# Tracked robot for washing solar panels

**Who needs it and why**
- Cleaning contractors and solar-farm service crews order it from our catalogue. Today they wash panels with poles, which is slow and means standing on wet roofs.
- One operator drives it by radio over the glass.

**Goals**
- Clean a lane at least 1 m wide in one pass, at 20 m/min or more.
- Work equally well in both directions, without turning at the end of a row and without leaving track marks.
- Run 3 hours at an average of 300 W on 24 V batteries, which are changed without tools.
- Worn scrubbing parts can be changed on site with hand tools.

**Where it works**
- Wet glass sloping up to 20 degrees, gaps of 200 mm and steps of 10 mm between panels.
- Mean pressure under the tracks: 5 kPa at most.
- Rain, sun and its own wash water.

**Water supply**
- ISO 228 G1/2 connection, 4 bar, 12 l/min at most.
- The supply hose pulls with up to 60 N from any side, and must stay clear of the tracks.
- People will lean on the hose connection: allow 150 N downward.

**Size and handling**
- No more than 1,650 mm long, 1,450 mm wide and 450 mm high.
- No more than 60 kg, carried by two people.

**Safety**
- It stops and holds on the slope if radio or power is lost.
- It stops before its tracks pass the edge of a panel.

**Making and price**
- 150 a year.
- A mid-priced product: cost matters, but less than days lost on site.
- We are a sheet-metal equipment builder. This volume pays for no moulds or press dies, and assembly is by hand.

## Design

## What the roof asks of it

A similar machine is published at 46 kg, but I plan for 53 kg, a cautious tally of the pieces. That is 520 N. On 20 degrees the slope takes 520 × sin 20° = 178 N, and the hose adds 60 N, so the tracks must push with 238 N. The other hard case is a person leaning on the hose connection with 150 N.

## A brush at each end

The last thing to touch the glass must be a brush, whichever way the robot drives. One head would leave track marks on every second lane. Its estimated 8.3 kg, 645 mm from the centre, would also pull the centre of mass 120 mm toward it. The tracks reach 335 mm from the centre, so a 200 mm gap would leave 15 mm before any motor is placed. A brush between the tracks would leave both track marks unwashed.

So there are two heads of the same parts, one turned by 180 degrees; only the water feed changes sides. Each has a 140 mm roller with 1,138 mm of bristles, wider than the 730 mm over the tracks.

## Keeping the brush motor inside the width

A gearmotor in line with the roller is the simplest drive. It is 165 mm long, and outside a hood that ends 595 mm from the centre it reaches 760 mm. With one head design at both ends, the robot would be 1,520 mm wide. Left- and right-handed heads would avoid that, but double the variants.

Instead the motor lies on top of the hood, near the middle. A 16 mm tube shaft runs to the end, and a 15 mm wide toothed belt drives the roller 1:1. The belt cover ends 644 mm from the centre. The motor gives 4 N m at 300 rpm, or 4 / 0.07 = 57 N at the bristle tips.

## Letting the heads follow the glass

A rigid head would meet a 10 mm step by crushing its bristles or lifting the tracks. Each head therefore hangs on two 16 mm pins, 203 mm behind the brush axis, and swings 5 degrees each way. That is 203 × sin 5° = 17.7 mm at the brush.

Rubber buffers on adjusting screws limit how deep the bristles press. At full depth the belt cover still clears the glass by 14 mm, so a 10 mm step passes beneath it.

## Tracks and their drive

Each track lies flat over 670 mm and is 110 mm wide. Mean pressure is 520 N / (2 × 670 × 110 mm²) = 3.5 kPa. The tread's blocks fill about three quarters of that area, so they press with 4.7 kPa. Four road rollers carry the lower run between the end wheels. A V guide inside the belt runs in grooves in every wheel and roller, and holds the belt sideways when the robot turns.

The drive wheel has 40 teeth of 10 mm pitch, so 60 rpm gives 24 m/min. Its pitch radius is 63.7 mm:

- Climbing takes 119 N a track, or 7.6 N m.
- Turning on the spot with a friction of 0.7 takes 0.7 × 520 × 0.67 / 4 = 61 N m. Over 620 mm between tracks that is 98 N each.
- Both together take 13.8 N m.

The worm gearmotor is rated at 17 N m and peaks at 30 N m. A spring-applied brake holds the robot when power goes.

The 20 mm stainless shaft runs in a bearing on each side of the wheel, so the wheel does not overhang. Four 8 mm dowels on a 23 mm radius pass the torque into the acetal. At 30 N m each carries 326 N, about 1.1 MPa over the 36 mm web.

## Water and the hose arm

A fixed inlet would let the hose fall under a track on the way back. The hose joins an arm that turns on a hollow post, and water runs down through the post. The arm and coupling reach 412 mm, 46 mm beyond the outer track plates when square to them, with the arm's axis 364 mm above the glass.

A hand at the end gives 150 × 0.412 = 62 N m. The post is weakest at its 17 mm bearing seat with an 8.8 mm bore, where the section modulus is 448 mm³. Stress is 138 MPa, against about 240 MPa yield for 6061-T6. An arm that also cleared the heads would need at least 740 mm and reach 248 MPa, so the hose can still lie across a head. That stays open: a thicker post with a longer arm, or a guard on the head, must keep it from the brush.

Each head has eleven nozzles. Seven spray the glass outside the bristles, in fans about 350 mm wide at 160 mm pitch; four rinse the roller. At 0.4 l/min each at 3 bar, all 22 use 10.2 l/min at 4 bar.

## Made without moulds or press dies

At 150 a year, laser cutting and folding carry the design. The tub is 1.5 mm 5052 sheet, the cover and hoods 1.2 mm, and the track plates 3 mm. Folds give the thin sheet its stiffness; tub and cover corners are welded. Large sheet pieces that show are powder coated.

Axles, drive shafts, bearing housings and the post are turned. Track wheels and rollers are turned from acetal, which does not corrode in wash water. The cut edges of the large folded sheets are brushed by hand before bending, which costs labour.

Belts, brushes, gearmotors, bearings, valve, nozzles, batteries and connectors are bought.

## Power, cables and stopping

Two 24 V, 20 Ah packs hold 960 Wh, or 3.2 hours at 300 W. All four motors at rated load draw 31.2 A, which needs both packs; on one pack they are limited to 15 A together.

The controller sits in a welded box with a gasketed lid and thirteen cable glands. Each brush cable crosses its head's pivot in a free loop between sealed plugs, and the water hoses have slack there too.

The stop button, or 0.5 s without radio, opens the relays and sets the brakes. Four ultrasonic sensors look down 145 mm ahead of the wheel axes. Stopping from 0.4 m/s in that distance needs 0.4² / (2 × 0.145) = 0.55 m/s². But across a 200 mm gap they find the next panel only when the tracks are 55 mm past the edge. They must move to the heads' outer faces, about 740 mm from the centre and 405 mm ahead of the axes, which leaves 205 mm to stop in; their leads then cross the pivots. Still to be worked out are a bracket on the hood, a sealed plug and a free loop for each lead, and the sensors' height: 298 mm from the pivot, they rise and fall by 298 × sin 5° = 26 mm as the head swings.

## Assembly and service

The tub is screwed between the inner plates, then shafts, wheels and rollers go on from the side and the gearmotors from inside the tub. The idler slides 28 mm inward so that the endless belt passes over the wheels; the outer plate closes the track, and cams tension it. Heads are built on the bench and pinned on last.

Packs lift out through hatches with slide catches. To change a roller, the stub at its free end is pulled, and the roller tips down and slides off the driven stub; the belt stays on. The cover comes off with four latches and two knobs; its hoses unplug outside and its leads underneath.

## Check against the brief

- **Lane of 1 m:** met, 1,138 mm.
- **Speed of 20 m/min:** met, 24 m/min at rated speed.
- **Both directions, no track marks:** met in layout; cleaning quality to be tested.
- **3 hours at 300 W, 24 V:** met only with new packs, 3.2 hours; 6% to spare doesn't cover ageing or cold, so larger packs are needed. The average draw is to be tested.
- **Battery and brush changes:** met; the packs need no tools, the brush needs hex keys.
- **20 degrees on wet glass:** torque met, 13.8 of 17 N m; grip to be tested. It needs a friction of 238 / 489 = 0.5 with all weight on the tracks, and 0.7 if the bristles carry the heads. On steep glass the brushes must be set to about 5 mm, which scrubs less.
- **200 mm gap:** met in balance on the level, with about 100 mm to spare after the gearmotors' offset; on a 20 degree slope the hose takes 45 mm of that and the slope 0.36 of the centre of mass's height, which has to be worked out, then tested. The edge sensors also see a gap; telling it from an edge is not met from 145 mm ahead, and is to be tested from 405 mm.
- **10 mm step:** met, 14 mm clearance at the deepest setting.
- **5 kPa:** met on unbroken glass, 3.5 kPa over the tracks' outline and 4.7 kPa on the tread's blocks; peaks under the rollers to be tested. Not met over a 200 mm gap, where 470 mm of each track bears 5.03 kPa, or about 6.7 kPa on its blocks: the robot needs wider tracks.
- **G1/2, 4 bar, 12 l/min:** met, 10.2 l/min at most; pressure at the last nozzles to be tested.
- **60 N hose pull, hose clear of the tracks:** pull met in torque; clearance not met once the arm is over 27 degrees from square, where the coupling comes over a track. It needs a longer arm or a guard above the tracks; hose behaviour in tight turns to be tested.
- **150 N on the connection:** met in the post's plain section, 138 of 240 MPa; its sharp shoulder, thread preload and repeated leaning have to be worked out; the arm's weld and the thin cover around the post are to be tested.
- **Size:** met, about 1,480 × 1,293 × 402 mm of 1,650 × 1,450 × 450 mm; the 22 mm thick sensors on the heads' outer faces will make it about 1,510 mm long.
- **60 kg, two people:** met on paper at 53 kg, to be weighed; there are two handles a side.
- **Loss of radio or power:** the brakes set by themselves, but holding on wet glass needs the same grip as climbing and is to be tested. If the tracks slip, 53 kg can slide off the roof, so the chassis needs an eye for a safety line to an anchor up the slope. That need is not met. Eye and line have to be sized for the jerk, and a reel has to keep the line taut, because slack would get under a track or brush. The eye's place is to be worked out too: from an outer track plate, a line to an anchor straight ahead would rub on the track, and the post stands on a cover that only latches and knobs hold down. At full speed it rolls 0.2 m before a radio loss is recognised.
- **Stop at an edge:** not met where the robot must also cross 200 mm gaps, until the sensors look farther ahead; then to be tested on wet slopes, and with the hose hanging over a head, where a sensor could take it for glass.
- **Rain, sun and wash water:** the electronics box is sealed by a gasket and glands, the tub is only splash-proof and drained; to be tested. Sun is not shown: the heat in the closed tub and the acetal's life in sunlight have to be worked out.
- **No moulds or press dies:** met; the cover gasket needs only a simple steel-rule cutting die.
- **Mid price:** not costed; parts and hours must be priced before release.

The model that follows still has the sensors in their old place, no eye for the line, and the packs, tracks and hose arm that fall short above. I won't release it until all of these are put right.

design.py (build123d, millimetres) builds the pieces and their assembly, and ends with product, the parts list, where each made piece names the folder of its shop programs. Part 1 of 4:

FILE: design.py
"""Tracked solar panel cleaning robot: two tracks, a hooded roller brush at each end and a swivelling hose arm."""

import math

from build123d import *


# ---------------------------------------------------------------- sheet, fits and standard parts
THIN, SKIN, SHEET, PLATE, THICK = 1.2, 1.5, 2, 3, 4  # sheet gauges; the inside bend radius is one thickness
SEAM = 0.2  # each wall stands back so far at a folded corner
CHAMFER = 0.5  # lead-in on shafts and bores
EDGE_BREAK = 0.3  # on the cut edges that a hand meets; they are drawn square
TIGHT, SLIDE, SLIP = 0.01, 0.01, 0.03  # a shaft over a pressed bearing's bore (k6), under a sliding one's (g6), and under a hub's
ALU_GRIP, PLASTIC_GRIP = 0.02, 0.09  # a bearing seat in aluminium or plastic is so much smaller than the ring
FOAM, FOAM_SET = 3, 2  # gaskets, free and squeezed
END_PLAY, FOLD_PLAY = 0.5, 0.7  # at each end of a sawn tube, and at each side inside a folded cover
CLEAR = {3: 3.4, 4: 4.5, 5: 5.5, 6: 6.6, 8: 9}
CLINCH = {3: (4.2, 6.3, 1.5), 4: (5.4, 7.9, 2), 5: (6.4, 8.7, 2)}  # hole, body, height
RIVET_HOLE = 4.1
B3002, B6001, B6002, B6004, B6903 = (15, 32, 13, 20.4), (12, 28, 8, 17.1), (15, 32, 9, 20.4), (20, 42, 12, 27), (17, 30, 7, 21.2)  # bore, outside, width, over the inner ring
CIRCLIP = {12: (11.5, 1, 1.8, 3.3, 3.4, 3.3), 15: (14.3, 1, 2.2, 3.6, 3.4, 3.3), 17: (16.2, 1, 2.3, 3.8, 3.4, 3.3), 20: (19, 1.2, 2.6, 4, 4, 3.6)}  # DIN 471: groove, thickness, ring width, height and width of a lug, gap
G18, G12, M20F = (9.728, 0.907), (20.955, 1.814), (20, 1.5)  # ISO 228 G1/8 and G1/2, M20 x 1.5: major diameter, pitch

# ---------------------------------------------------------------- tracks
TRACK_X, TRACK_W = 310, 110
WHEEL_Y, WHEEL_Z, WHEEL_W = 335, 85, 100
T10, WHEEL_TEETH, BELT_TEETH = 10, 40, 174  # ISO 17396 T10 belt and wheels
PITCH_R = T10 * WHEEL_TEETH / (2 * math.pi)
WHEEL_D, TOOTH_RING, GAP_DEPTH, GAP_R, GAP_FLANK = 125.5, 22, 3.4, 2.6, 25
BELT_TOOTH, BELT_BACK = 2.5, 2
RIDGE_W, RIDGE_H, RIDGE_FLANK = 13, 8, 20  # K13 V guide inside the belt
GUIDE_FLOOR, GUIDE_DEPTH = 8, RIDGE_H + 1  # its groove in every wheel and roller: 0.8 of side play, over 5 of engagement
TREAD_ROWS, TREAD_GROOVE, TREAD_DEPTH = 5, 3, 4
WHEEL_DISH, WHEEL_WEB, WHEEL_BORE = 108, 36, 28
WHEEL_HOLE, WHEEL_HOLES, WHEEL_HOLE_R, HUB_BOLT_R = 24, 8, 39, 23
ROLLER_D, ROLLER_PITCH, ROLLERS = 75, 135, 4
ROLLER_YS = [(k - (ROLLERS - 1) / 2) * ROLLER_PITCH for k in range(ROLLERS)]
ROLLER_Z = WHEEL_Z - WHEEL_D / 2 + BELT_TOOTH + ROLLER_D / 2
TOP_ROLLER_D, TOP_ROLLER_Z, TENSION_TRAVEL = 48, 145, 8
IDLER_SLACK = 28  # slid in so far, the idler gives the 50 mm of slack that lift the belt's ridge over both wheels
INNER_CAM_R, OUTER_CAM_R, CAM_THROW, CAM_PIN_D = 38, 15, 3, 8.5  # snail cams at both ends of the idler's axle
AXLE_WASHER, BEARING_WASHER, WHEEL_WASHER = (6.4, 18, 1.6), (6.4, 12, 1.6), (5.3, 10, 1)  # bore, outside, thickness
ROLLER_WEB, ROLLER_BORE, ROLLER_RIM = 36, 24, 4
ROLLER_HOLE, ROLLER_HOLES, ROLLER_HOLE_R = 10, 8, 23  # lightening holes in a road roller's web
ROLLER_FOOT, IDLER_FOOT, PILOT_L, FLATS_L = (10, 16, 14), (12, 19, 17), 2.5, 14  # an axle's inner end: pilot, diameter, spanner flats
PILOT_PLAY = 0.2
OUTER_X = 363  # inner face of the outer track plate
OUTER_PLATE = [(-382, 38), (382, 38), (382, 129), (0, 161), (-382, 129)]
SIGHT_SLOT = (272, 75)
HANDLE_Y, HANDLE_Z, HANDLE_TILT, HANDLE_PITCH, HANDLE_OUT = 140, 116, 12, 100, 40
GEAR_HALF, GEAR_SPIGOT, GEAR_BOLT_R, GEAR_CENTRES, GEAR_BORE = 33, 50, 32.5, 30, 14  # size 030 worm reducer
TRACK_MOTOR_END, BRAKE_L, ENCODER_L = 180, 29, 18
HOUSING_L, HOUSING_FLANGE, SEAL = 18, 6, (25, 35, 7)  # DIN 3760 lip seal
HUB_L, HUB_PILOT, HUB_FLANGE = 32, 8, 13
DOWEL_D, DOWEL_SEAT = 8, 3  # hollow dowels round the wheel screws
CUP_L, CUP_BOLT_R, CUP_SPIGOT = 13, 22, 32

# ---------------------------------------------------------------- body
TUB_X, TUB_Y, TUB_Z, RIM_Z, RIM = 231, 399, 40, 183, 21
FLOOR_Z = TUB_Z + SKIN
FLOOR_RIB, FLOOR_RIB_Y = (450, 56, 26, 11), 140  # length, width over the feet and over the hat, height
INNER_X = TUB_X + PLATE  # outer face of the inner track plate
TUB_BOLTS = [(-383, 132), (-170, 142), (170, 142), (383, 132)]
COVER_X, COVER_Y, COVER_Z, LEDGE, COVER_BEND = 205, 335, 232, 18, 3
LEDGE_Z = RIM_Z + FOAM_SET + THIN
COVER_DROP = COVER_Z - LEDGE_Z
SIDE_RUN, END_RUN = TUB_X + RIM - LEDGE - COVER_X, TUB_Y + RIM - LEDGE - COVER_Y
KNOB_X = TUB_X + RIM - LEDGE / 2
LATCH_YS, LATCH_DEPTH, LATCH_BARREL = (-308, -52), 14, 18
HATCH_Y, HATCH_W, HATCH_L, HATCH_H = 232, 268, 136, 13
HATCH_Z = COVER_Z + FOAM_SET + HATCH_H
OPENING = (244, 112)
TYPE_PLATE, TYPE_PLATE_Y, TYPE_RIVETS = (88, 48), 24, (-37, 37)
HINGE_Y, HINGE_UP, HATCH_OPEN, LEAF = HATCH_L / 2 + 9, 3, 125, 4
HINGE_RIVETS, HINGE_RIVET_Y = (-8, 8), 17
CATCH_Y, CATCH_SCREWS, CATCH_THROW = -HATCH_L / 2 - 17, (-12, 12), 8
DISC_D, DISC_BOLTS = 176, (122, 98)
CAP_TOP, CAP_RUN, CAP_Z = (84, 70), 12, 270
BRIDGE_L, BRIDGE_W, BRIDGE_OVER, BRIDGE_BEND = 400, 64, 120, 4
BLOCK = (60, 56, 60)  # water block under the cap
BLOCK_Z = CAP_Z - THIN - BLOCK[2]
BLOCK_NECK = (48, 44, COVER_Z + FOAM_SET - BLOCK_Z)  # its lower part, which passes through the cover
POST_SEAL, POST_SEAL_ROOM = (22, 2.5), (27.5, 1.8)  # O-ring bore and cord; diameter and depth of its seat in the block
BLOCK_BOLTS, OUTLET_Y, OUTLET_Z = (36, 32), 8, 244
VALVE_CAVITY, VALVE_NOSE, VALVE_STROKE = 38, 12, 3
BATTERY, TRAY, STRAP_W, STRAP_Z = (200, 90, 130), (204, 96, 45), 25, 28
BATTERY_GRIP = (104, 32, 10, 20)  # carrying handle: clear length and height, thickness, width
BOX_X, BOX_Y, BOX_H, BOX_RIM, MOUNT_H = 125, 140, 55, 16, 15  # electronics box
BOX_Z = FLOOR_Z + MOUNT_H
BOX_MOUNTS = (200, 190)
LID_PITCH, LID_OVER, LID_LIP = 80, 2.5, 10
LID_SCREWS = [((k - 1.5) * LID_PITCH, s * (BOX_Y + BOX_RIM / 2 + 1)) for k in range(4) for s in (-1, 1)] + [(s * (BOX_X + BOX_RIM / 2 + 1), k * LID_PITCH) for k in (-1, 0, 1) for s in (-1, 1)]
GLAND_PITCH, GLAND_UP, GLAND_D, GLAND_H = 38, 16, 16, 23
BATTERY_CABLE, POWER_CABLE, SIGNAL_CABLE = 9.8, 8.5, 5.6
GLANDS = {"front battery": (1, -3, BATTERY_CABLE), "front right sensor": (1, -2, SIGNAL_CABLE), "right track": (1, -1, POWER_CABLE), "radio": (1, 1, SIGNAL_CABLE), "rear right sensor": (1, 2, SIGNAL_CABLE), "rear brush": (1, 3, POWER_CABLE),
          "front brush": (-1, -3, POWER_CABLE), "front left sensor": (-1, -2, SIGNAL_CABLE), "left track": (-1, -1, POWER_CABLE), "valve": (-1, 0, SIGNAL_CABLE), "panel": (-1, 1, SIGNAL_CABLE), "rear left sensor": (-1, 2, SIGNAL_CABLE), "rear battery": (-1, 3, BATTERY_CABLE)}  # side, place in the row, cable
PINS = {**{f"{end} battery": [f"BAT_{tag}", "GND"] for end, tag in (("front", "F"), ("rear", "R"))},
        **{f"{side} track": [f"{tag}_A", "AUX", f"{tag}_BRAKE", "+5V", f"{tag}_HALL", f"{tag}_HALL2", f"{tag}_RETURN", f"{tag}_B"] for side, tag in (("left", "LT"), ("right", "RT"))},
        **{f"{end} brush": [f"{tag}_A", "+5V", f"{tag}_HALL", f"{tag}_RETURN", f"{tag}_B"] for end, tag in (("front", "FB"), ("rear", "RB"))},
        **{f"{corner} sensor": ["+24V", f"{tag}_EDGE", "GND"] for corner, tag in (("front left", "FL"), ("front right", "FR"), ("rear left", "RL"), ("rear right", "RR"))},
        "valve": ["AUX", "VALVE"], "radio": ["+5V", "RADIO_TX", "RADIO_RX", "GND"], "panel": ["STANDBY", "+24V", "+24V", "SAFE", "+24V", "LAMP"]}  # the nets of each plug, from pin 1
BOARD, BOARD_UP = (140, 270, 1.6), 10
BOARD_HOLES = [(x, y) for x in (-63, 63) for y in (-93, 14, 93)] + [(51, -105), (-51, 105)]  # the last two stand by the battery fuses
SENSOR_X, SENSOR_Y, SENSOR_D, SENSOR_NOSE = 405, 480, 18, 10  # edge sensors look down 40 outside the tracks and 145 beyond the wheels' axes
SENSOR_BODY, SENSOR_TAIL = (35, 22, 18), 24
OUTRIGGER, OUTRIGGER_FLANGE, OUTRIGGER_BOLTS, OUTRIGGER_UP = (190, 52, 18), 31, (-16, 16), 17  # length, width, wall
GROMMET, GROMMET_BARB = (12, 8, 16, 2), 0.6  # push-in grommet: hole, bore, diameter and thickness of its flange
WALL_GLAND_X, WALL_GLAND_Z, DRAIN_Y = 140, 62, 370
PANEL_Z, RADIO_X, RADIO_SCREWS = 140, 150, (-22, 22)  # on the rear wall
STOP_X, SWITCH_X, LAMP_X = 70, -60, -110  # on the cover's rear slope, open from above
STOP_D, SWITCH_D, LAMP_D, MUSHROOM_D = 22, 19, 22, 40
SOCKET_X, SOCKET_SCREWS, SOCKET_HOLE, SOCKET_H = 22, (-15, 15), 21, 18  # size 3A heavy-duty connector
PLUG_ELBOW, PLUG_TAIL = 38, 30

# ---------------------------------------------------------------- post and hose arm
POST_D, POST_FLANGE, POST_FLATS, POST_SPIGOT, POST_BORE = 26, 42, 36, 13, 8.8
POST_BOSS = (32, THIN - 0.1)  # diameter and height: it reaches through the cap to the O-ring
ARM_HUB_D, ARM_HUB_Z, ARM_HUB_L = 36, 332, 48
POST_TOP = ARM_HUB_Z + ARM_HUB_L + 2
ARM_Z, ARM_D, ARM_WALL, ARM_L, ARM_TURN = 364, 25, 3, 368, 12
ARM_END_D, ARM_END_L, ARM_SOCKET = 32, 47, 22
ARM_TUBE_L, ARM_SLOT = ARM_L - ARM_END_L + ARM_SOCKET, (62, 128, 12)
ELBOW_UP, ELBOW_OUT, COUPLING_L, COUPLING_TAIL = 13, 22, 44, 24

# ---------------------------------------------------------------- brush heads: y runs from the brush toward the body, the belt is at -x
HEAD_Y, BRUSH_Z, BRUSH_D, BRUSH_L, CORE_D = 645, 70, 140, 1140, 44
BRUSH_ROWS, BRUSH_RINGS, CORE_SCREW_X, STUB_X = 48, 19, 550, 525
HOOD_X = 595
HOOD = [(-82, 65), (-88, 120), (-33, 171), (33, 171), (88, 120), (82, 65)]
HOOD_Z = HOOD[2][1]
FACETS = [math.dist(a, b) for a, b in zip(HOOD, HOOD[1:])]
END_RIVET_X, END_TAB, FOOT_Y = 583, 22, 18
END_RIVETS = [(0, 10), (0, 34), (1, 14), (1, 48), (3, FACETS[3] - 48), (3, FACETS[3] - 14), (4, FACETS[4] - 34), (4, FACETS[4] - 10)]  # facet, distance along it
TOP_HOLES = [(2, FACETS[2] / 2 + y) for y in (-FOOT_Y, FOOT_Y)]
TOP_RIVET = (2, FACETS[2] / 2)
END_PLATE_FOOT = (22, 44)
SKIRT_XS, SKIRT_END_X, SKIRT_UP, SKIRT_W, STRIP_W = [125 * k for k in range(-4, 5)], 562, 12, 28, 16
BLANK_XS, BLANK_UP = (-426, -378, 378, 426), 9
RIB_X, SADDLE_W, SADDLE_RIVET_X, SADDLE_START = 252.5, 42, 13, 4
SADDLE_RIVETS = [(1, 12), (1, 58), (3, FACETS[3] - 58), (3, FACETS[3] - 12)]
RIB_CROWN = [(-96, 140), (-53, 180), (-12, 196), (88, 198)]
PIVOT_Y, PIVOT_Z, PIVOT_R, PIN_D, PIN_L, HEAD_SWING = 203, 165, 20, 16, 32, 5
LUG_T, LUG_W, LUG_DROP, STOP_DROP, LUG_BOLT_DROP, STOP_SLEEVE, NOTCH_UP = 14, 36, 83, 37, 73, (12, 9), 9
BEAM, BEAM_Y, BEAM_Z = 30, 145, 110  # 30 x 30 profile with 8 mm slots
BEAM_L = 2 * RIB_X - THICK
BUFFER_D, BUFFER_H, BUFFER_Z = 16, 12, BEAM_Z - 5  # it meets the beam on the land under the slot
BUFFER_Y = PIVOT_Y - (PIVOT_Y - BEAM_Y - BEAM / 2 - (PIVOT_Z - BUFFER_Z + BUFFER_D / 2) * math.sin(math.radians(HEAD_SWING))) / math.cos(math.radians(HEAD_SWING))
OUTER_ROW, INNER_ROW, TUBE_UP, FEED_X = (1, 20), (3, FACETS[3] - 40), 11, 226
OUTER_NOZZLES, INNER_NOZZLES = [160 * k for k in range(-3, 4)], [-400, -160, 160, 400]
PORT_L, PORT_STOP = 18, 5
NOZZLE_L, JET_Z, JET_TURN = 19, 15, 55  # the deflector turns the fan so many degrees off the nozzle's axis
SHAFT_Z, MOTOR_BOX_X, OCTAGON, STAND_T = 215, 116, 31.5, 20
MOTOR_X = STAND_T - MOTOR_BOX_X  # face of the brush gearmotor
MOTOR_D, MOTOR_L, MOTOR_BOLT_R = 56, 165, 22.5
BOX_SCREW_XS, BOX_SCREW_Z, CRADLE_RIVETS = (-71, 28), 184, [(x, y) for x in (-50, 90) for y in (-18, 18)]
CRADLE_VENT, CRADLE_VENT_Z, STAND_ARCH = (14, 16), 188, (18, 20)
DOUBLER_XS, DOUBLER_W, DOUBLER_WINDOW = (-132, 100), 60, (116, 38)
GUARD_D, GUARD_WALL, GUARD_SOCKET = 30, 1.5, 5
GUARD_L = HOOD_X - STAND_T - MOTOR_BOX_X + 2 * (GUARD_SOCKET - END_PLAY)
CROSS_D, CROSS_WALL, COUPLER_D, COUPLER_L, COUPLER_X, SPIGOT_L, COLLAR_L = 16, 2, 24, 50, -100, 25, 14
SPIGOT_D = 12.5  # the tube is reamed to this for the pulley stub
CROSS_L = HOOD_X - B3002[2] - COLLAR_L + COUPLER_X - COUPLER_L / 2 - 2 * END_PLAY
CROSS_PINS = (SPIGOT_L / 2 - END_PLAY, CROSS_L + END_PLAY - SPIGOT_L / 2)
HTD, PULLEY_TEETH, PULLEY_X, PULLEY_L, PULLEY_BORE, BRUSH_BELT_W = 5, 24, 600, 28, 12, 15  # ISO 13050 5M belt drive
HOUSING_HALF, HOUSING_OVER, HOUSING_CORNER, HOUSING_DEPTH, SPACER_ZS = 43, 37, 24, 45, (110, 175)
FLANGE_BOLT_Y, FLANGE_T, FLANGE_BOSS, FLANGE_SCREW_Z = 26.5, 6.5, 38, 15.5  # KFL002 flange bearing
BELT_TAKE_UP, STUB_HOLE, NUT_PLATE_T = 4, 20, 5  # the brush bearings slide up and down in slots

UP, DOWN = (Align.CENTER, Align.CENTER, Align.MIN), (Align.CENTER, Align.CENTER, Align.MAX)


# ================================================================ helpers
def at(origin, z_dir=(0, 0, 1), x_dir=None):
    """A place whose z axis points along z_dir."""
    x_dir = x_dir or ((0, z_dir[0], 0) if abs(z_dir[0]) == 1 else (1, 0, 0))
    return Plane(origin, x_dir=x_dir, z_dir=z_dir).location


def across(side, x, y, z, way=1):
    """A place on the right (1) or left (-1) side, its z axis outward, or inward if way is -1."""
    return at((side * x, y, z), (side * way, 0, 0))


def facet(k, along, x=0, up=0):
    """A place on facet k of the hood, its z axis outward."""
    a, b = Vector(x, *HOOD[k]), Vector(x, *HOOD[k + 1])
    way = (b - a).normalized()
    return at(a + way * along, (0, -way.Z, way.Y), (1, 0, 0)) * Pos(0, 0, up)


def behind(place, depth):
    """The far side of a wall of that thickness, looking the other way."""
    return place * Pos(0, 0, -depth) * Rot(180, 0, 0)


def ring_of(radius, count=4, start=45):
    return [Rot(0, 0, start + 360 * k / count) * Pos(radius, 0) for k in range(count)]


def corners(width, length):
    return [(-width / 2, -length / 2), (width / 2, -length / 2), (width / 2, length / 2), (-width / 2, length / 2)]


def outline(points, plane=Plane.XY):
    """A closed polygon as a sketch that faces along the plane's normal."""
    area = sum(a[0] * b[1] - a[1] * b[0] for a, b in zip(points, [*points[1:], points[0]]))
    with BuildSketch(plane) as sketch:
        Polygon(*(points if area > 0 else points[::-1]), align=None)
    return sketch.sketch


def half_section(start, outside, inside=(), lead=CHAMFER):
    """The sketch of a turned piece. outside and inside are steps (diameter, up to z) from z = start; a step with a third word (groove, thread, drilled) stays sharp. Outer corners get a lead-in."""
    def stairs(steps):
        lows = [start, *(step[1] for step in steps)]
        sharp = {z for low, step in zip(lows, steps) if len(step) > 2 for z in (low, step[1])}
        return [(Vector(step[0] / 2, z), z in sharp) for low, step in zip(lows, steps) for z in (low, step[1])]
    loop, points = stairs(outside) + stairs(inside or [(0, outside[-1][1])])[::-1], []
    for k, (point, sharp) in enumerate(loop):
        before, after = point - loop[k - 1][0], loop[(k + 1) % len(loop)][0] - point
        size = min(lead, before.length / 2.5, after.length / 2.5)
        broken = lead and point.X and not sharp and before.cross(after).Z > 0
        points += [point - before.normalized() * size, point + after.normalized() * size] if broken else [point]
    return outline([(p.X, p.Y) for p in points], Plane.XZ)


def clip_groove(d, z):
    """The step of a DIN 471 groove that begins at z."""
    return CIRCLIP[d][0], z + CIRCLIP[d][1] + 0.1, "groove"


def keyseat(d, width, length, z, depth):
    """The floor of a DIN 6885 keyseat that opens toward +x."""
    with BuildSketch(Plane.YZ.offset(d / 2 - depth)) as sketch:
        with Locations((0, z)):
            SlotOverall(length, width, rotation=90)
    return sketch.sketch


def hexagon(flats, z=0):
    with BuildSketch(Plane.XY.offset(z)) as sketch:
        RegularPolygon(flats / 2, 6, major_radius=False)
    return sketch.sketch


def beside(points, distance):
    """An open polyline moved to its right."""
    line = [Vector(p) for p in points]
    normals = [(b - a).normalized().cross(Vector(0, 0, 1)) for a, b in zip(line, line[1:])]
    moved = [p + (m + n) * (distance / (1 + m.dot(n))) for p, m, n in zip(line, [normals[0], *normals], [*normals, normals[-1]])]
    return [(p.X, p.Y) for p in moved]


def folded(points, t, plane=Plane.YZ, radius=None):
    """The section of a folded strip: the sheet lies to the right of the line through points."""
    other, radius = beside(points, t), radius or t
    with BuildSketch(plane) as sketch:
        add(outline([*points, *other[::-1]]))
        for k in range(1, len(points) - 1):
            turns_right = (Vector(points[k]) - Vector(points[k - 1])).cross(Vector(points[k + 1]) - Vector(points[k])).Z < 0
            for point, outer in ((points[k], turns_right), (other[k], not turns_right)):
                fillet(sketch.vertices().sort_by_distance((*point, 0))[0], radius + t if outer else radius)
    return sketch.sketch


def inset(points, distances):
    """A closed anticlockwise polygon with each side moved inward by its distance."""
    line, moved = [Vector(p) for p in points], []
    for k, point in enumerate(line):
        before, after = (point - line[k - 1]).normalized(), (line[(k + 1) % len(line)] - point).normalized()
        moved.append(point + (after * distances[k - 1] - before * distances[k]) / before.cross(after).Z)
    return [(p.X, p.Y) for p in moved]


def pan(points, t, walls, plane=Plane.XY, radius=None):
    """Adds a sheet-metal base and its flanges to the part being built. points: the base's outside, anticlockwise.
    walls: for each side the corners (out, up) that its flange runs through; flanges are mitred to their neighbours."""
    count, radius = len(points), radius or t
    paths = [[Vector(0, 0), *map(Vector, wall)] for wall in walls]
    slopes = [[0, *(math.atan2((b - a).Y, (b - a).X) for a, b in zip(path, path[1:]))] for path in paths]
    angles = [[b - a for a, b in zip(row, row[1:])] for row in slopes]
    setbacks = [[(radius + t if a > 0 else radius) * math.tan(abs(a) / 2) for a in row] + [0] for row in angles]
    base = inset(points, [row[0] for row in setbacks])
    extrude(outline(base, plane), amount=t)
    for k, path in enumerate(paths):
        a, b = Vector(base[k]), Vector(base[(k + 1) % count])
        way = (a - b).normalized()
        turns = {other: way.get_angle(Vector(points[other]) - Vector(points[(other + 1) % count])) for other in ((k + 1) % count, k - 1)}
        reliefs = [t if walls[other] and turn < 80 else 0 for other, turn in turns.items()]
        leg, ends = plane.location * at(b, (0, 0, 1), way), [reliefs[0], (a - b).length - reliefs[1]]
        for j, angle in enumerate(angles[k]):
            centre = radius + t if angle > 0 else -radius
            hinge = Axis((0, 0, centre), (math.copysign(1, angle), 0, 0)).located(leg)
            revolve(outline([(ends[0], 0), (ends[1], 0), (ends[1], t), (ends[0], t)], Plane(leg * Rot(90, 0, 0))), hinge, abs(math.degrees(angle)))
            leg = leg * Pos(0, 0, centre) * Rot(math.degrees(angle), 0, 0) * Pos(0, 0, -centre)
            length = (path[j + 1] - path[j]).length - setbacks[k][j] - setbacks[k][j + 1]
            rim, tips = inset(points, [-wall[j][0] if wall else 0 for wall in walls]), list(ends)
            for i, corner, other, inward in ((0, (k + 1) % count, (k + 1) % count, 1), (1, k, k - 1, -1)):
                if walls[other]:
                    gap = t * math.tan(math.asin(math.sin(math.radians(turns[other] / 2)) * math.sin(slopes[k][1]))) + SEAM
                    tips[i] = (Vector(rim[corner]) - b).dot(way) + inward * (gap + setbacks[other][j + 1] * math.cos(slopes[other][j + 1]))
            roots = tips if path[j + 1].X == path[j].X else ends
            extrude(outline([(roots[0], 0), (roots[1], 0), (tips[1], length), (tips[0], length)], Plane(leg)), amount=t)
            leg, ends = leg * Pos(0, length, 0), tips


def pierce(places, d, depth):
    """Holes square to a sheet, from each place both up and down to that depth."""
    with Locations(*places):
        Cylinder(d / 2, 2 * depth, mode=Mode.SUBTRACT)


def tapped(places, d, pitch, depth):
    """Blind tapped holes: the thread, the core hole three pitches deeper and the drill's point."""
    core = round(d - pitch, 1) / 2
    floor = -depth - 3 * pitch
    hole = revolve(outline([(0, 0), (d / 2, 0), (d / 2, -depth), (core, -depth), (core, floor), (0, floor - 0.6 * core)], Plane.XZ), Axis.Z, mode=Mode.PRIVATE)
    with Locations(*places):
        add(hole, mode=Mode.SUBTRACT)


# ================================================================ places that several pieces share
SIDES, ENDS = (-1, 1), [Rot(0, 0, 0), Rot(0, 0, 180)]  # left and right; front and rear
HEADS = [end * Pos(0, -HEAD_Y, 0) for end in ENDS]
HATCHES = [Pos(0, y, HATCH_Z) for y in (-HATCH_Y, HATCH_Y)]
LATCHES = [end * at((COVER_X + SIDE_RUN / 2, y, COVER_Z - COVER_DROP / 2), (COVER_DROP, 0, SIDE_RUN), (0, 1, 0)) for end in ENDS for y in LATCH_YS]
WALL_SOCKETS = [end * at((-SOCKET_X, -TUB_Y, PANEL_Z), (0, -1, 0), (0, 0, 1)) for end in ENDS]
MOTOR_SOCKET = across(1, MOTOR_BOX_X, 0, SHAFT_Z + 4) * Rot(0, 0, 12)
GLAND_PLACES = {name: across(side, BOX_X, row * GLAND_PITCH, BOX_Z + GLAND_UP) for name, (side, row, _) in GLANDS.items()}
OUTRIGGERS = [end * Pos(INNER_X, s * SENSOR_Y, TUB_Z) for end in ENDS for s in SIDES]
WALL_GLANDS = [end * at((s * WALL_GLAND_X, -TUB_Y, WALL_GLAND_Z), (0, -1, 0)) for end in ENDS for s in SIDES]
INNER_CAM_PIN, OUTER_CAM_PIN = ((WHEEL_Y - r - CAM_PIN_D / 2, WHEEL_Z) for r in (INNER_CAM_R, OUTER_CAM_R))
AXLES = [(y, ROLLER_Z) for y in ROLLER_YS] + [(0, TOP_ROLLER_Z)]
LUG_Y = HEAD_Y - PIVOT_Y
HUB_X = TRACK_X - WHEEL_WEB / 2 + HUB_PILOT - HUB_L
BEARING_X, CUP_X, GEAR_X = INNER_X - 2.5, OUTER_X - CUP_L, TUB_X - SKIN - GEAR_HALF
END_PLATE_RIVETS = [facet(k, along, s * END_RIVET_X) for s in SIDES for k, along in END_RIVETS] + [facet(*TOP_RIVET, END_RIVET_X)]
RIB_RIVETS = [facet(k, along, s * RIB_X + d * SADDLE_RIVET_X) for s in SIDES for d in SIDES for k, along in SADDLE_RIVETS]
SKIRT_HOLE_XS = [-SKIRT_END_X, *SKIRT_XS, SKIRT_END_X]
SKIRTS = [facet(0, SKIRT_UP), facet(4, FACETS[4] - SKIRT_UP) * Rot(0, 0, 180)]
SKIRT_RIVETS = [SKIRTS[0] * Pos(x, 0) for x in SKIRT_HOLE_XS] + [SKIRTS[1] * Pos(x, 0) for x in SKIRT_XS]
BLANKS = [facet(1, BLANK_UP, x) for x in BLANK_XS]
ROWS = ((OUTER_ROW, OUTER_NOZZLES), (INNER_ROW, INNER_NOZZLES))
# every fan is aimed down. The outer row's pass between skirt and bristles and reach the glass 124 away, each 350 wide on a pitch of 160; the inner row rinses the bristles
NOZZLES = [facet(*row, x) for row, xs in ROWS for x in xs]
STANDS = [at((MOTOR_X, 0, SHAFT_Z), (-1, 0, 0)), at((-HOOD_X, 0, SHAFT_Z), (1, 0, 0))]
STAND_FOOT = HOOD_X - END_RIVET_X
STAND_FEET = [Pos(x, s * FOOT_Y, HOOD_Z) for x in (MOTOR_X - STAND_FOOT, -END_RIVET_X) for s in SIDES]
MOTOR_BOX_SCREWS = [at((x, s * OCTAGON, BOX_SCREW_Z), (0, s, 0)) for x in BOX_SCREW_XS for s in SIDES]
OUTLETS = [across(-1, BLOCK[0] / 2, s * OUTLET_Y, OUTLET_Z) * Rot(0, 0, 30) for s in SIDES]


def rear_wall(x):
    return at((x, TUB_Y, PANEL_Z), (0, 1, 0))


def rear_slope(x):
    return at((x, COVER_Y + END_RUN / 2, COVER_Z - COVER_DROP / 2), (0, COVER_DROP, END_RUN))


def gable(half, foot):
    """Two uprights under the upper half of a regular octagon, about the cross shaft."""
    edge = half * math.tan(math.pi / 8)
    return [(-half, foot), (-half, edge), (-edge, half), (edge, half), (half, edge), (half, foot)]


def housing_outline():
    half, cut, low, high = HOUSING_HALF, HOUSING_CORNER, -HOUSING_OVER, SHAFT_Z - BRUSH_Z + HOUSING_OVER
    return [(cut - half, low), (half - cut, low), (half, low + cut), (half, high - cut), (half - cut, high), (cut - half, high), (-half, high - cut), (-half, low + cut)]


def idler_slot(inward, width):
    with BuildSketch() as sketch:
        with Locations((WHEEL_Y + (CAM_THROW - inward) / 2, WHEEL_Z)):
            SlotCenterToCenter(CAM_THROW + inward, width)
    return sketch.sketch


def brush_bearing_holes():
    with BuildSketch() as sketch:
        Circle(STUB_HOLE / 2)
        with GridLocations(2 * FLANGE_BOLT_Y, 0, 2, 1):
            SlotCenterToCenter(BELT_TAKE_UP, CLEAR[6], rotation=90)
    return sketch.sketch


def track_holes(roller, idler, cam_pin, plane=Plane.XY):
    """The holes that a tub wall and its inner track plate share: the wall passes the axles' screws, the plate takes their pilots."""
    slot = idler_slot(IDLER_SLACK, idler)
    with BuildSketch(plane) as sketch:
        with Locations((-WHEEL_Y, WHEEL_Z)):
            Circle(GEAR_SPIGOT / 2 + 0.15)
            with PolarLocations(GEAR_BOLT_R, 4, 45):
                Circle(CLEAR[6] / 2)
        with Locations(*TUB_BOLTS):
            Circle(CLEAR[6] / 2)
        with Locations(*AXLES[:-1]):
            Circle(roller / 2)
        with Locations(AXLES[-1]):
            SlotCenterToCenter(TENSION_TRAVEL, roller, rotation=90)
        with Locations(INNER_CAM_PIN):
            Circle(cam_pin / 2)
        add(slot)
    return sketch.sketch


# ================================================================ body: made pieces
def make_tub():
    """Splash-proof, drained pan with a rim. Its corner seams are TIG welded and dressed; no weld bead is drawn on any piece"""
    high = RIM_Z - SKIN - TUB_Z
    with BuildPart() as tub:
        pan(corners(2 * TUB_X, 2 * TUB_Y), SKIN, [[(0, high), (RIM, high)]] * 4, Plane.XY.offset(TUB_Z))
        extrude(track_holes(CLEAR[6], CLEAR[8], CLEAR[5], Plane.YZ), amount=INNER_X, both=True, mode=Mode.SUBTRACT)
        pierce([Pos(s * KNOB_X, 0, RIM_Z) for s in SIDES], CLINCH[5][0], PLATE)
        pierce([Pos(x, y, FLOOR_Z) for x, y in corners(*BOX_MOUNTS)], CLEAR[4], PLATE)
        pierce(WALL_GLANDS, GLAND_D + 0.3, PLATE)
        pierce([Pos(0, s * DRAIN_Y, FLOOR_Z) for s in SIDES], 5, PLATE)  # drains
        pierce(WALL_SOCKETS, SOCKET_HOLE, PLATE)
        pierce([socket * Pos(x, 0) for socket in WALL_SOCKETS for x in SOCKET_SCREWS], CLINCH[3][0], PLATE)
        pierce([rear_wall(RADIO_X)], 11.3, PLATE)
        pierce([rear_wall(RADIO_X + x) for x in RADIO_SCREWS], CLEAR[4], PLATE)
    return tub.part


def make_outrigger():
    """Channel on an inner plate's toe that holds an edge sensor in front of a track and shields its lead; its two corner seams are TIG welded."""
    length, width, wall = OUTRIGGER
    with BuildPart() as outrigger:
        pan([(x + length / 2, y) for x, y in corners(length, width)], SKIN, [[(0, wall)], [], [(0, wall)], [(0, OUTRIGGER_FLANGE)]])
        pierce([Pos(SENSOR_X - INNER_X, 0)], SENSOR_D + 0.3, PLATE)
        pierce([across(1, 0, y, OUTRIGGER_UP) for y in OUTRIGGER_BOLTS], CLEAR[6], PLATE)
        pierce([across(1, 0, 0, OUTRIGGER_UP)], GROMMET[2] + 1, PLATE)
    return outrigger.part


def make_floor_rib():
    """Hat section, spot welded across the tub's floor."""
    length, over, width, high = FLOOR_RIB
    half = [(-over / 2, THIN), (-width / 2, THIN), (-width / 2, high)]
    with BuildPart() as rib:
        extrude(folded(half + [(-y, z) for y, z in half[::-1]], THIN), amount=length / 2, both=True)
    return rib.part


def make_cover():
    """Faceted cover with a ledge all round; its corner seams are TIG welded."""
    end, side = ([(run, COVER_DROP), (run + LEDGE, COVER_DROP)] for run in (END_RUN, SIDE_RUN))
    with BuildPart() as cover:
        pan(corners(2 * COVER_X, 2 * COVER_Y), THIN, [end, side] * 2, Plane(at((0, 0, COVER_Z), (0, 0, -1))), COVER_BEND)
        with BuildSketch(Plane.XY.offset(COVER_Z)):
            RectangleRounded(BLOCK_NECK[0] + 1, BLOCK_NECK[1] + 1, 3)
            with GridLocations(*DISC_BOLTS, 2, 2):
                Circle(CLEAR[5] / 2)
            with Locations((0, -HATCH_Y), (0, HATCH_Y)):
                RectangleRounded(*OPENING, 8)
                with Locations(*[(x, HINGE_Y + HINGE_RIVET_Y) for x in HINGE_RIVETS]):
                    Circle(RIVET_HOLE / 2)
                with Locations(*[(x, CATCH_Y) for x in CATCH_SCREWS]):
                    Circle(CLEAR[4] / 2)
        extrude(amount=-THIN, mode=Mode.SUBTRACT)
        with Locations(*LATCHES):
            Box(LATCH_BARREL + 0.4, LATCH_BARREL + 0.4, 2 * PLATE, mode=Mode.SUBTRACT)
        pierce([Pos(s * KNOB_X, 0, LEDGE_Z) for s in SIDES], CLEAR[5], PLATE)
        for x, d in ((STOP_X, STOP_D), (SWITCH_X, SWITCH_D), (LAMP_X, LAMP_D)):
            pierce([rear_slope(x)], d + 0.3, PLATE)
    return cover.part


def make_cover_gasket():
    with BuildPart() as gasket:
        with BuildSketch():
            RectangleRounded(2 * (TUB_X + RIM - 1), 2 * (TUB_Y + RIM - 1), 3)
            RectangleRounded(2 * (TUB_X + RIM - LEDGE + 1), 2 * (TUB_Y + RIM - LEDGE + 1), 3, mode=Mode.SUBTRACT)
            with GridLocations(2 * KNOB_X, 0, 2, 1):
                Circle(CLINCH[5][1] / 2, mode=Mode.SUBTRACT)
        extrude(amount=FOAM)
    return gasket.part


def make_latch_keeper():
    """Angle on the tub wall whose lip carries the latch's nut."""
    seat = Pos(SKIN - TUB_X, -LATCH_YS[0], -RIM_Z) * LATCHES[0] * Pos(0, 0, -LATCH_DEPTH)
    tip = (seat * Pos(0, 11)).position
    knee = seat.position.Z + seat.position.X * COVER_DROP / SIDE_RUN
    with BuildPart() as keeper:
        extrude(folded([(tip.X, tip.Z), (0, knee), (0, knee - 22)], SHEET, Plane.XZ), amount=15, both=True)
        pierce([seat], CLINCH[5][0], PLATE)
    return keeper.part


def make_hatch():
    with BuildPart() as hatch:
        pan(corners(HATCH_W, HATCH_L), THIN, [[(0, HATCH_H)]] * 4, Plane(at((0, 0, 0), (0, 0, -1))))
        pierce([Pos(x, HINGE_Y - HINGE_RIVET_Y) for x in HINGE_RIVETS], RIVET_HOLE, PLATE)
    return hatch.part


def make_front_hatch():
    """A hatch with two more holes, for the type plate."""
    blank = make_hatch()
    with BuildPart() as hatch:
        add(blank)
        pierce([Pos(x, TYPE_PLATE_Y) for x in TYPE_RIVETS], RIVET_HOLE, PLATE)
    return hatch.part


def make_type_plate():
    with BuildPart() as plate:
        with BuildSketch():
            RectangleRounded(*TYPE_PLATE, 4)
        extrude(amount=THIN)
        pierce([Pos(x, 0) for x in TYPE_RIVETS], RIVET_HOLE, PLATE)
    return plate.part


def make_hatch_gasket():
    with BuildPart() as gasket:
        with BuildSketch():
            RectangleRounded(HATCH_W + 5, HATCH_L + 5, 3)
            RectangleRounded(OPENING[0] + 10, OPENING[1] + 10, 4, mode=Mode.SUBTRACT)
        extrude(amount=FOAM)
    return gasket.part


def make_bridge():
    """Hat section under the cover that carries the water block and the post."""
    half, over, high = BRIDGE_W / 2 - PLATE, BRIDGE_OVER / 2, COVER_Z - THIN - BLOCK_Z
    with BuildPart() as bridge:
        extrude(folded([(-over, high), (-half, high), (-half, 0), (half, 0), (half, high), (over, high)], PLATE, radius=BRIDGE_BEND), amount=BRIDGE_L / 2, both=True)
        pierce([Pos(0, 0)], 32, PLATE)
        pierce([Pos(x, y) for x, y in corners(*BLOCK_BOLTS)], CLEAR[5], PLATE)
        pierce([Pos(x, y, high) for x, y in corners(*DISC_BOLTS)], CLINCH[5][0], PLATE)
    return bridge.part


def make_post_disc():
    with BuildPart() as disc:
        with BuildSketch():
            Circle(DISC_D / 2)
            RectangleRounded(BLOCK[0] + 1, BLOCK[1] + 1, 3, mode=Mode.SUBTRACT)
            with GridLocations(*DISC_BOLTS, 2, 2):
                Circle(CLEAR[5] / 2, mode=Mode.SUBTRACT)
        extrude(amount=PLATE)
    return disc.part


def make_block_cap():
    """Folded frustum over the water block, clamped under the post's flange."""
    high = CAP_Z - COVER_Z - PLATE - 1
    with BuildPart() as cap:
        pan(corners(*CAP_TOP), THIN, [[(CAP_RUN, high)]] * 4, Plane(at((0, 0, 0), (0, 0, -1))))
        pierce([Pos(0, 0)], POST_BOSS[0] + 0.3, PLATE)
        with BuildSketch(Plane(at((-CAP_TOP[0] / 2 - CAP_RUN, 0, -high), (-high, 0, CAP_RUN), (0, 1, 0)))):  # way out for the two hoses
            RectangleRounded(34, 42, 4)
        extrude(amount=-PLATE, mode=Mode.SUBTRACT)
    return cap.part


BLOCK_TAP, OUTLET_TAP, M20_DEPTH, OUTLET_BORE = (5, 0.8, 12), (*G18, 9), 15, 5


def make_water_block():
    """The post screws in from above and the cartridge valve from below; two G1/8 ports feed the heads. Its shoulder presses a gasket onto the cover."""
    width, length, high = BLOCK
    core = M20F[0] - M20F[1]
    outlets = [Pos(0, 0, -BLOCK_Z) * outlet for outlet in OUTLETS]
    with BuildPart() as block:
        Box(*BLOCK_NECK, align=UP)
        with Locations((0, 0, high)):
            Box(width, length, high - BLOCK_NECK[2], align=DOWN)
        fillet(block.edges().filter_by(Axis.Z), 3)
        pierce([Pos(0, 0, high)], *POST_SEAL_ROOM)
        revolve(half_section(0, [(M20F[0], M20_DEPTH), (core, VALVE_CAVITY), (VALVE_NOSE, high - M20_DEPTH - 2 * M20F[1]), (core, high - M20_DEPTH), (M20F[0], high)], lead=0), Axis.Z, mode=Mode.SUBTRACT)
        tapped([at((x, y, 0), (0, 0, -1)) for x, y in corners(*BLOCK_BOLTS)], *BLOCK_TAP)
        tapped(outlets, *OUTLET_TAP)
        pierce(outlets, OUTLET_BORE, width / 2 - 1)
        with Locations(*[behind(outlet, width / 2 - 1) for outlet in outlets]):
            Cone(OUTLET_BORE / 2, 0, 0.3 * OUTLET_BORE, align=UP, mode=Mode.SUBTRACT)
    return block.part


def make_block_gasket():
    with BuildPart() as gasket:
        with BuildSketch():
            RectangleRounded(*BLOCK[:2], 3)
            RectangleRounded(*BLOCK_NECK[:2], 3, mode=Mode.SUBTRACT)
        extrude(amount=FOAM)
    return gasket.part


POST_COLLAR = ARM_HUB_Z - CAP_Z - 1
POST_RELIEF, POST_NECK = (17.6, -POST_BOSS[1] - 3, -POST_BOSS[1]), (POST_D, 5, POST_COLLAR - 12)  # diameter, from, to


def make_post():
    """Hollow spindle: the water runs down its bore, the arm turns on its two bearing seats."""
    collar, top = POST_COLLAR, POST_TOP - CAP_Z
    groove, seat = collar + ARM_HUB_L, B6903[0] - SLIDE
    with BuildPart() as post:
        revolve(half_section(-POST_SPIGOT, [(M20F[0], POST_RELIEF[1]), (*POST_RELIEF[::2], "groove"), (POST_BOSS[0], 0), (POST_FLANGE, POST_NECK[1]), (*POST_NECK[::2], "groove"), (ARM_HUB_D, collar), (20, collar + 2), (seat, groove), clip_groove(B6903[0], groove), (seat, top)],
                             [(POST_BORE, top - 9, "drilled"), (G18[0], top, "thread")]), Axis.Z)
        with GridLocations(POST_FLATS + 10, 0, 2, 1):  # spanner flats
            Box(10, POST_FLANGE, POST_NECK[1], align=UP, mode=Mode.SUBTRACT)
    return post.part


ARM_SEAT, ARM_HUB_BORE = (B6903[1] - ALU_GRIP, B6903[2] + 1), 25  # the seat's diameter and depth


def arm_hub_section(stock=0):
    seat, depth = ARM_SEAT[0] - stock, ARM_SEAT[1]
    return half_section(0, [(ARM_HUB_D, ARM_HUB_L)], [(seat, depth), (ARM_HUB_BORE, ARM_HUB_L - depth), (seat, ARM_HUB_L)])


def make_arm_hub():
    """Its two bearing seats are bored to size after the tube is welded on."""
    with BuildPart() as hub:
        revolve(arm_hub_section(), Axis.Z)
    return hub.part


def make_arm_tube():
    """Coped to the hub; the blue hose comes up through the slot."""
    with BuildPart() as tube:
        with BuildSketch(Plane.YZ):
            Circle(ARM_D / 2)
            Circle(ARM_D / 2 - ARM_WALL, mode=Mode.SUBTRACT)
        extrude(amount=ARM_TUBE_L)
        Cylinder(ARM_HUB_D / 2, ARM_HUB_L, rotation=(0, 0, 180), mode=Mode.SUBTRACT)
        with BuildSketch():
            with Locations(((ARM_SLOT[0] + ARM_SLOT[1]) / 2, 0)):
                SlotOverall(ARM_SLOT[1] - ARM_SLOT[0], ARM_SLOT[2])
        extrude(amount=ARM_D, mode=Mode.SUBTRACT)
    return tube.part


def make_arm_end():
    """Sleeve on the arm's tip, tapped ISO 228 G1/2 for the hose coupling."""
    with BuildPart() as end:
        revolve(half_section(0, [(ARM_END_D, ARM_END_L)], [(ARM_D + 0.2, ARM_SOCKET), (G12[0], ARM_END_L, "thread")]), Axis.Z)
    return end.part


def make_hose_eye():
    """Eye on the arm's tip for the hose's strain-relief cord."""
    with BuildPart() as eye:
        with BuildSketch() as sketch:
            Polygon((-34, 0), (14, 0), (14, 18), (-6, 18), (-34, 5), align=None)
            fillet(sketch.vertices().group_by(Axis.Y)[-1], 6)
            with Locations((4, 9)):
                Circle(3.5, mode=Mode.SUBTRACT)
        extrude(amount=THICK)
    return eye.part


def make_battery_tray():
    with BuildPart() as tray:
        pan(corners(*TRAY[:2]), THIN, [[(0, TRAY[2])]] * 4)
        with BuildSketch(Plane.XZ):
            with Locations((0, STRAP_Z)):
                SlotCenterToCenter(STRAP_W + 1, 4)
        extrude(amount=TRAY[1], both=True, mode=Mode.SUBTRACT)
    return tray.part


def make_electronics_box():
    """Pan for the board; its corner seams are TIG welded tight down to the floor, and it is leak tested with its rim on."""
    with BuildPart() as box:
        pan(corners(2 * BOX_X, 2 * BOX_Y), THIN, [[(0, BOX_H - SHEET)]] * 4)
        pierce([Pos(0, 0, -BOX_Z) * place for place in GLAND_PLACES.values()], GLAND_D + 0.3, PLATE)
        pierce([Pos(x, y) for x, y in corners(*BOX_MOUNTS)], CLEAR[4], PLATE)
        pierce([Pos(x, y) for x, y in BOARD_HOLES], CLINCH[3][0], PLATE)
    return box.part


def rim_sketch(margin, hole):
    """A frame round the box's mouth that begins so far outside its walls."""
    with BuildSketch() as sketch:
        RectangleRounded(2 * (BOX_X + BOX_RIM), 2 * (BOX_Y + BOX_RIM), 4)
        RectangleRounded(2 * (BOX_X + margin), 2 * (BOX_Y + margin), 3, mode=Mode.SUBTRACT)
        with Locations(*LID_SCREWS):
            Circle(hole / 2, mode=Mode.SUBTRACT)
    return sketch.sketch


def make_box_rim():
    """Unbroken seat for the gasket, welded all round onto the box's walls."""
    with BuildPart() as rim:
        extrude(rim_sketch(-THIN, CLINCH[4][0]), amount=SHEET)
    return rim.part


def make_box_lid():
    """Its lips stiffen it between the screws and shed water past the gasket; z = 0 is its top."""
    with BuildPart() as lid:
        pan(corners(2 * (BOX_X + BOX_RIM + LID_OVER), 2 * (BOX_Y + BOX_RIM + LID_OVER)), THIN, [[(0, LID_LIP)]] * 4, Plane(at((0, 0, 0), (0, 0, -1))))
        pierce([Pos(x, y) for x, y in LID_SCREWS], CLEAR[4], PLATE)
    return lid.part


def make_box_gasket():
    with BuildPart() as gasket:
        extrude(rim_sketch(0, CLINCH[4][1]), amount=FOAM)
    return gasket.part


def make_controller_board():
    with BuildPart() as board:
        with BuildSketch():
            Rectangle(*BOARD[:2])
            with Locations(*BOARD_HOLES):
                Circle(1.6, mode=Mode.SUBTRACT)
        extrude(amount=BOARD[2])
    return board.part


# ================================================================ tracks: made pieces
def make_inner_plate():
    """Carries the axles, the head lugs on its two noses and the outriggers on its two toes."""
    nose, high = LUG_Y + LUG_W / 2, PIVOT_Z - PIVOT_R
    toe, instep = SENSOR_Y + OUTRIGGER[1] / 2, TUB_Z + OUTRIGGER_FLANGE
    half = [(toe, FLOOR_Z), (toe, instep), (nose, instep), (nose, high)]
    with BuildPart() as plate:
        with BuildSketch() as sketch:
            Polygon(*half, (0, TOP_ROLLER_Z + 20), *[(-y, z) for y, z in half[::-1]], align=None)
            fillet(sketch.vertices().filter_by(lambda v: v.X != 0), 5)
            with Locations((-150, 104), (150, 104)):
                RectangleRounded(250, 46, 12, mode=Mode.SUBTRACT)
            with Locations(*[(s * LUG_Y, PIVOT_Z - drop) for s in SIDES for drop in (STOP_DROP, LUG_BOLT_DROP)]):
                Circle(CLEAR[6] / 2, mode=Mode.SUBTRACT)
            with Locations(*[(s * SENSOR_Y, TUB_Z + OUTRIGGER_UP) for s in SIDES]):
                Circle(GROMMET[0] / 2, mode=Mode.SUBTRACT)
                with Locations(*[(y, 0) for y in OUTRIGGER_BOLTS]):
                    Circle(CLEAR[6] / 2, mode=Mode.SUBTRACT)
        extrude(amount=PLATE)
        extrude(track_holes(ROLLER_FOOT[0] + PILOT_PLAY, IDLER_FOOT[0] + PILOT_PLAY, CLINCH[5][0]), amount=PLATE, mode=Mode.SUBTRACT)
    return plate.part


def handle_places():
    return [Pos(s * HANDLE_Y, HANDLE_Z) * Rot(0, 0, -s * HANDLE_TILT) for s in SIDES]


def make_outer_plate():
    slot = idler_slot(CAM_THROW, CLEAR[8])
    with BuildPart() as plate:
        with BuildSketch() as sketch:
            Polygon(*OUTER_PLATE, align=None)
            fillet(sketch.vertices(), 44)
            with Locations((-WHEEL_Y, WHEEL_Z)):
                Circle(CUP_SPIGOT / 2 + 0.15, mode=Mode.SUBTRACT)
                with PolarLocations(CUP_BOLT_R, 3, 90):
                    Circle(CLEAR[5] / 2, mode=Mode.SUBTRACT)
            with Locations(*AXLES[:-1], *[place * Pos(s * HANDLE_PITCH / 2, 0) for place in handle_places() for s in SIDES]):
                Circle(CLEAR[6] / 2, mode=Mode.SUBTRACT)
            with Locations(AXLES[-1]):
                SlotCenterToCenter(TENSION_TRAVEL, CLEAR[6], rotation=90, mode=Mode.SUBTRACT)
            add(slot, mode=Mode.SUBTRACT)
            with Locations(OUTER_CAM_PIN):
                Circle(CLINCH[5][0] / 2, mode=Mode.SUBTRACT)
            with Locations(SIGHT_SLOT):
                SlotOverall(44, 10, mode=Mode.SUBTRACT)
        extrude(amount=PLATE)
    return plate.part


def make_snail_cam(r):
    """Turned on the idler's screw with a pin spanner, it climbs a fixed screw head and pushes its end of the axle out; the screw then clamps it. Its flank rises by about 6 degrees at most, so it locks itself."""
    low, high = r - CAM_THROW, r + CAM_THROW
    with BuildPart() as cam:
        with BuildSketch():
            with BuildLine():
                CenterArc((-CAM_THROW / 2, 0), (low + r) / 2, 0, 180)
                CenterArc((CAM_THROW / 2, 0), (r + high) / 2, 180, 180)
                Line((high, 0), (low, 0))
            make_face()
            Circle(4.1, mode=Mode.SUBTRACT)
            with PolarLocations(low, 1, -45):
                Circle(2, mode=Mode.SUBTRACT)
        extrude(amount=PLATE)
    return cam.part


def tooth_gap():
    """One T10 gap of the track wheel, open toward +x; its floor is round"""
    centre, flank = Vector(WHEEL_D / 2 - GAP_DEPTH + GAP_R, 0), Vector(1, 0).rotate(Axis.Z, GAP_FLANK)
    foot = centre + flank.rotate(Axis.Z, 90) * GAP_R
    mouth = foot + flank * 4
    with BuildSketch() as gap:
        with BuildLine():
            ThreePointArc(foot, centre - Vector(GAP_R, 0), (foot.X, -foot.Y))
            Polyline((foot.X, -foot.Y), (mouth.X, -mouth.Y), mouth, foot)
        make_face()
    return gap.sketch


WHEEL_LAND = (WHEEL_D - 2 * BELT_TOOTH - 0.5, TOOTH_RING - WHEEL_W / 2, WHEEL_W / 2 - TOOTH_RING)  # diameter, from, to


def guide_groove(land, outside):
    """The V groove in a face of diameter outside, for a belt whose land runs at diameter land: (radius, half width) at its floor and at its mouth."""
    floor = land / 2 - GUIDE_DEPTH
    return [(floor, GUIDE_FLOOR / 2), (outside / 2, GUIDE_FLOOR / 2 + (outside / 2 - floor) * math.tan(math.radians(RIDGE_FLANK)))]


def roller_groove(d):
    return guide_groove(d + 2 * BELT_TOOTH, d)


def grooved(section, groove):
    return section - outline(groove + [(r, -z) for r, z in groove[::-1]], Plane.XZ)


WHEEL_GROOVE = guide_groove(WHEEL_D, WHEEL_LAND[0])


def wheel_section():
    half, web, seat = WHEEL_W / 2, WHEEL_WEB / 2, B6002[1] - PLASTIC_GRIP
    return grooved(half_section(-half, [(WHEEL_D, WHEEL_LAND[1]), (*WHEEL_LAND[::2], "groove"), (WHEEL_D, half)],
                                [(WHEEL_DISH, -web), (seat, B6002[2] - web), (WHEEL_BORE, web - B6002[2]), (seat, web), (WHEEL_DISH, half)]), WHEEL_GROOVE)

def make_track_wheel():
    """Dished wheel with a ring of teeth at each end: on a hub it drives, on two bearings it idles."""
    gap = tooth_gap()
    with BuildPart() as wheel:
        revolve(wheel_section(), Axis.Z)
        with BuildSketch(Plane.XY.offset(-WHEEL_W / 2), Plane.XY.offset(WHEEL_W / 2 - TOOTH_RING)):
            with PolarLocations(0, WHEEL_TEETH):
                add(gap)
        extrude(amount=TOOTH_RING, dir=(0, 0, 1), mode=Mode.SUBTRACT)
        with BuildSketch():
            with PolarLocations(WHEEL_HOLE_R, WHEEL_HOLES, 180 / WHEEL_HOLES):
                Circle(WHEEL_HOLE / 2)
            with PolarLocations(HUB_BOLT_R, 4, 45):
                Circle(DOWEL_D / 2)
        extrude(amount=WHEEL_W, both=True, mode=Mode.SUBTRACT)
    return wheel.part


def make_wheel_dowel():
    """Carries the torque from hub to wheel in shear, and takes the screw's preload off the acetal."""
    with BuildPart() as dowel:
        revolve(half_section(-DOWEL_SEAT, [(DOWEL_D - SLIP, WHEEL_WEB)], [(WHEEL_WASHER[0], WHEEL_WEB, "drilled")], lead=0.3), Axis.Z)
    return dowel.part


def roller_section(d):
    """Dished at both ends; the belt's ridge runs in its groove."""
    half, web, seat = WHEEL_W / 2, ROLLER_WEB / 2, B6001[1] - PLASTIC_GRIP
    return grooved(half_section(-half, [(d, half)], [(d - 2 * ROLLER_RIM, -web), (seat, B6001[2] - web), (ROLLER_BORE, web - B6001[2]), (seat, web), (d - 2 * ROLLER_RIM, half)]), roller_groove(d))


def make_road_roller():
    with BuildPart() as roller:
        revolve(roller_section(ROLLER_D), Axis.Z)
        with PolarLocations(ROLLER_HOLE_R, ROLLER_HOLES, 180 / ROLLER_HOLES):
            Hole(ROLLER_HOLE / 2)
    return roller.part


def make_tension_roller():
    with BuildPart() as roller:
        revolve(roller_section(TOP_ROLLER_D), Axis.Z)
    return roller.part


AXLE_FOOT_Z = INNER_X - TRACK_X


def make_axle(bearing, web, foot, tap):
    """Its pilot stands in the inner plate and a spanner holds its foot; the bearings slide on up to the foot, and a circlip keeps them."""
    (pilot, over, flats), seat, end = foot, bearing[0] - SLIDE, OUTER_X - TRACK_X
    with BuildPart() as axle:
        revolve(half_section(AXLE_FOOT_Z - PILOT_L, [(pilot, AXLE_FOOT_Z), (over, -web / 2), (seat, web / 2), clip_groove(bearing[0], web / 2), (bearing[0] - SLIP, end)]), Axis.Z)
        with Locations(*[(s * (flats + over) / 2, 0, AXLE_FOOT_Z) for s in SIDES]):
            Box(over, over, FLATS_L, align=UP, mode=Mode.SUBTRACT)
        tapped([at((0, 0, AXLE_FOOT_Z - PILOT_L), (0, 0, -1)), Pos(0, 0, end)], *tap)
    return axle.part


ROLLER_AXLE_TAP, IDLER_AXLE_TAP = (6, 1, 15), (8, 1.25, 18)


def make_roller_axle():
    return make_axle(B6001, ROLLER_WEB, ROLLER_FOOT, ROLLER_AXLE_TAP)


def make_idler_axle():
    return make_axle(B6002, WHEEL_WEB, IDLER_FOOT, IDLER_AXLE_TAP)


GEAR_KEY, HUB_KEY, PULLEY_KEY = (5, 40, 3), (6, 25, 3.5), (4, 20, 2.5)  # DIN 6885 A: width, length, depth in the shaft
KEYWAY = {4: 1.8, 5: 2.3, 6: 2.8}  # depth in the hub
HUB_KEY_Z = HUB_X + HUB_L / 2 - GEAR_X


def make_drive_shaft():
    """The 6004 is pressed on and locates it; its outer end floats in the 6002. z = 0 is the middle of the reducer."""
    bearing, hub, cup, d = BEARING_X - GEAR_X, HUB_X - GEAR_X, CUP_X - GEAR_X, B6004[0]
    with BuildPart() as shaft:
        revolve(half_section(-25, [(GEAR_BORE - SLIP, bearing), (d + TIGHT, bearing + B6004[2]), (SEAL[0], hub), (d - SLIP, hub + HUB_L), clip_groove(d, hub + HUB_L), (d - SLIP, cup - 1), (B6002[0] - SLIDE, cup + B6002[2] + 2)]), Axis.Z)
        for seat, (width, length, depth), z in ((GEAR_BORE, GEAR_KEY, 0), (d, HUB_KEY, HUB_KEY_Z)):
            extrude(keyseat(seat, width, length, z, depth), amount=width, mode=Mode.SUBTRACT)
    return shaft.part


def make_drive_hub():
    face = HUB_L - HUB_PILOT
    with BuildPart() as hub:
        revolve(half_section(0, [(36, face - HUB_FLANGE), (58, face), (B6002[1] - PLASTIC_GRIP - SLIP, HUB_L)], [(B6004[0], HUB_L)]), Axis.Z)
        with BuildSketch():
            with PolarLocations(HUB_BOLT_R, 4, 45):
                Circle(2.5)
            Rectangle(B6004[0] / 2 + KEYWAY[6], HUB_KEY[0], align=(Align.MIN, Align.CENTER))  # DIN 6885 keyway
        extrude(amount=HUB_L, mode=Mode.SUBTRACT)
        pierce([Pos(0, 0, face) * place for place in ring_of(HUB_BOLT_R)], DOWEL_D, DOWEL_SEAT)
    return hub.part


def make_bearing_housing():
    """Holds the lip seal; the 6004 slides in (H7) and is shut in by the reducer's spigot. z = 0 lies on the inner track plate."""
    start = BEARING_X - INNER_X
    with BuildPart() as housing:
        revolve(half_section(start, [(GEAR_SPIGOT, 0), (78, HOUSING_FLANGE), (52, HOUSING_L)], [(B6004[1], start + B6004[2]), (SEAL[1], HOUSING_L)]), Axis.Z)
        pierce(ring_of(GEAR_BOLT_R), CLEAR[6], HOUSING_L)
    return housing.part


def make_bearing_cup():
    """Holds the drive shaft's outer 6002 bearing on the outer plate."""
    with BuildPart() as cup:
        revolve(half_section(0, [(54, CUP_L), (CUP_SPIGOT, CUP_L + PLATE)], [(B6002[1] - ALU_GRIP, B6002[2]), (27, CUP_L + PLATE)]), Axis.Z)
        pierce(ring_of(CUP_BOLT_R, 3, 90), 5, CUP_L)
    return cup.part


LUG_TAP, LUG_ADJUSTER = (6, 1, 18), at((-LUG_W / 2, BUFFER_Z - PIVOT_Z, 0), (-1, 0, 0))


def make_pivot_lug():
    """Carries a head's pin in its bush, the swing stop and the depth adjuster."""
    with BuildPart() as lug:
        with BuildSketch() as sketch:
            Rectangle(LUG_W, LUG_DROP, align=(Align.CENTER, Align.MAX))
            fillet(sketch.vertices().group_by(Axis.Y)[0], 4)
            Circle(LUG_W / 2)
            Circle(PIN_D / 2 + 1, mode=Mode.SUBTRACT)
        extrude(amount=LUG_T / 2, both=True)
        chamfer(lug.edges().filter_by(GeomType.CIRCLE).filter_by(lambda e: e.is_closed), CHAMFER)
        pierce([Pos(0, -STOP_DROP), Pos(0, -LUG_BOLT_DROP)], CLEAR[6], LUG_T)
        tapped([LUG_ADJUSTER], *LUG_TAP)
    return lug.part
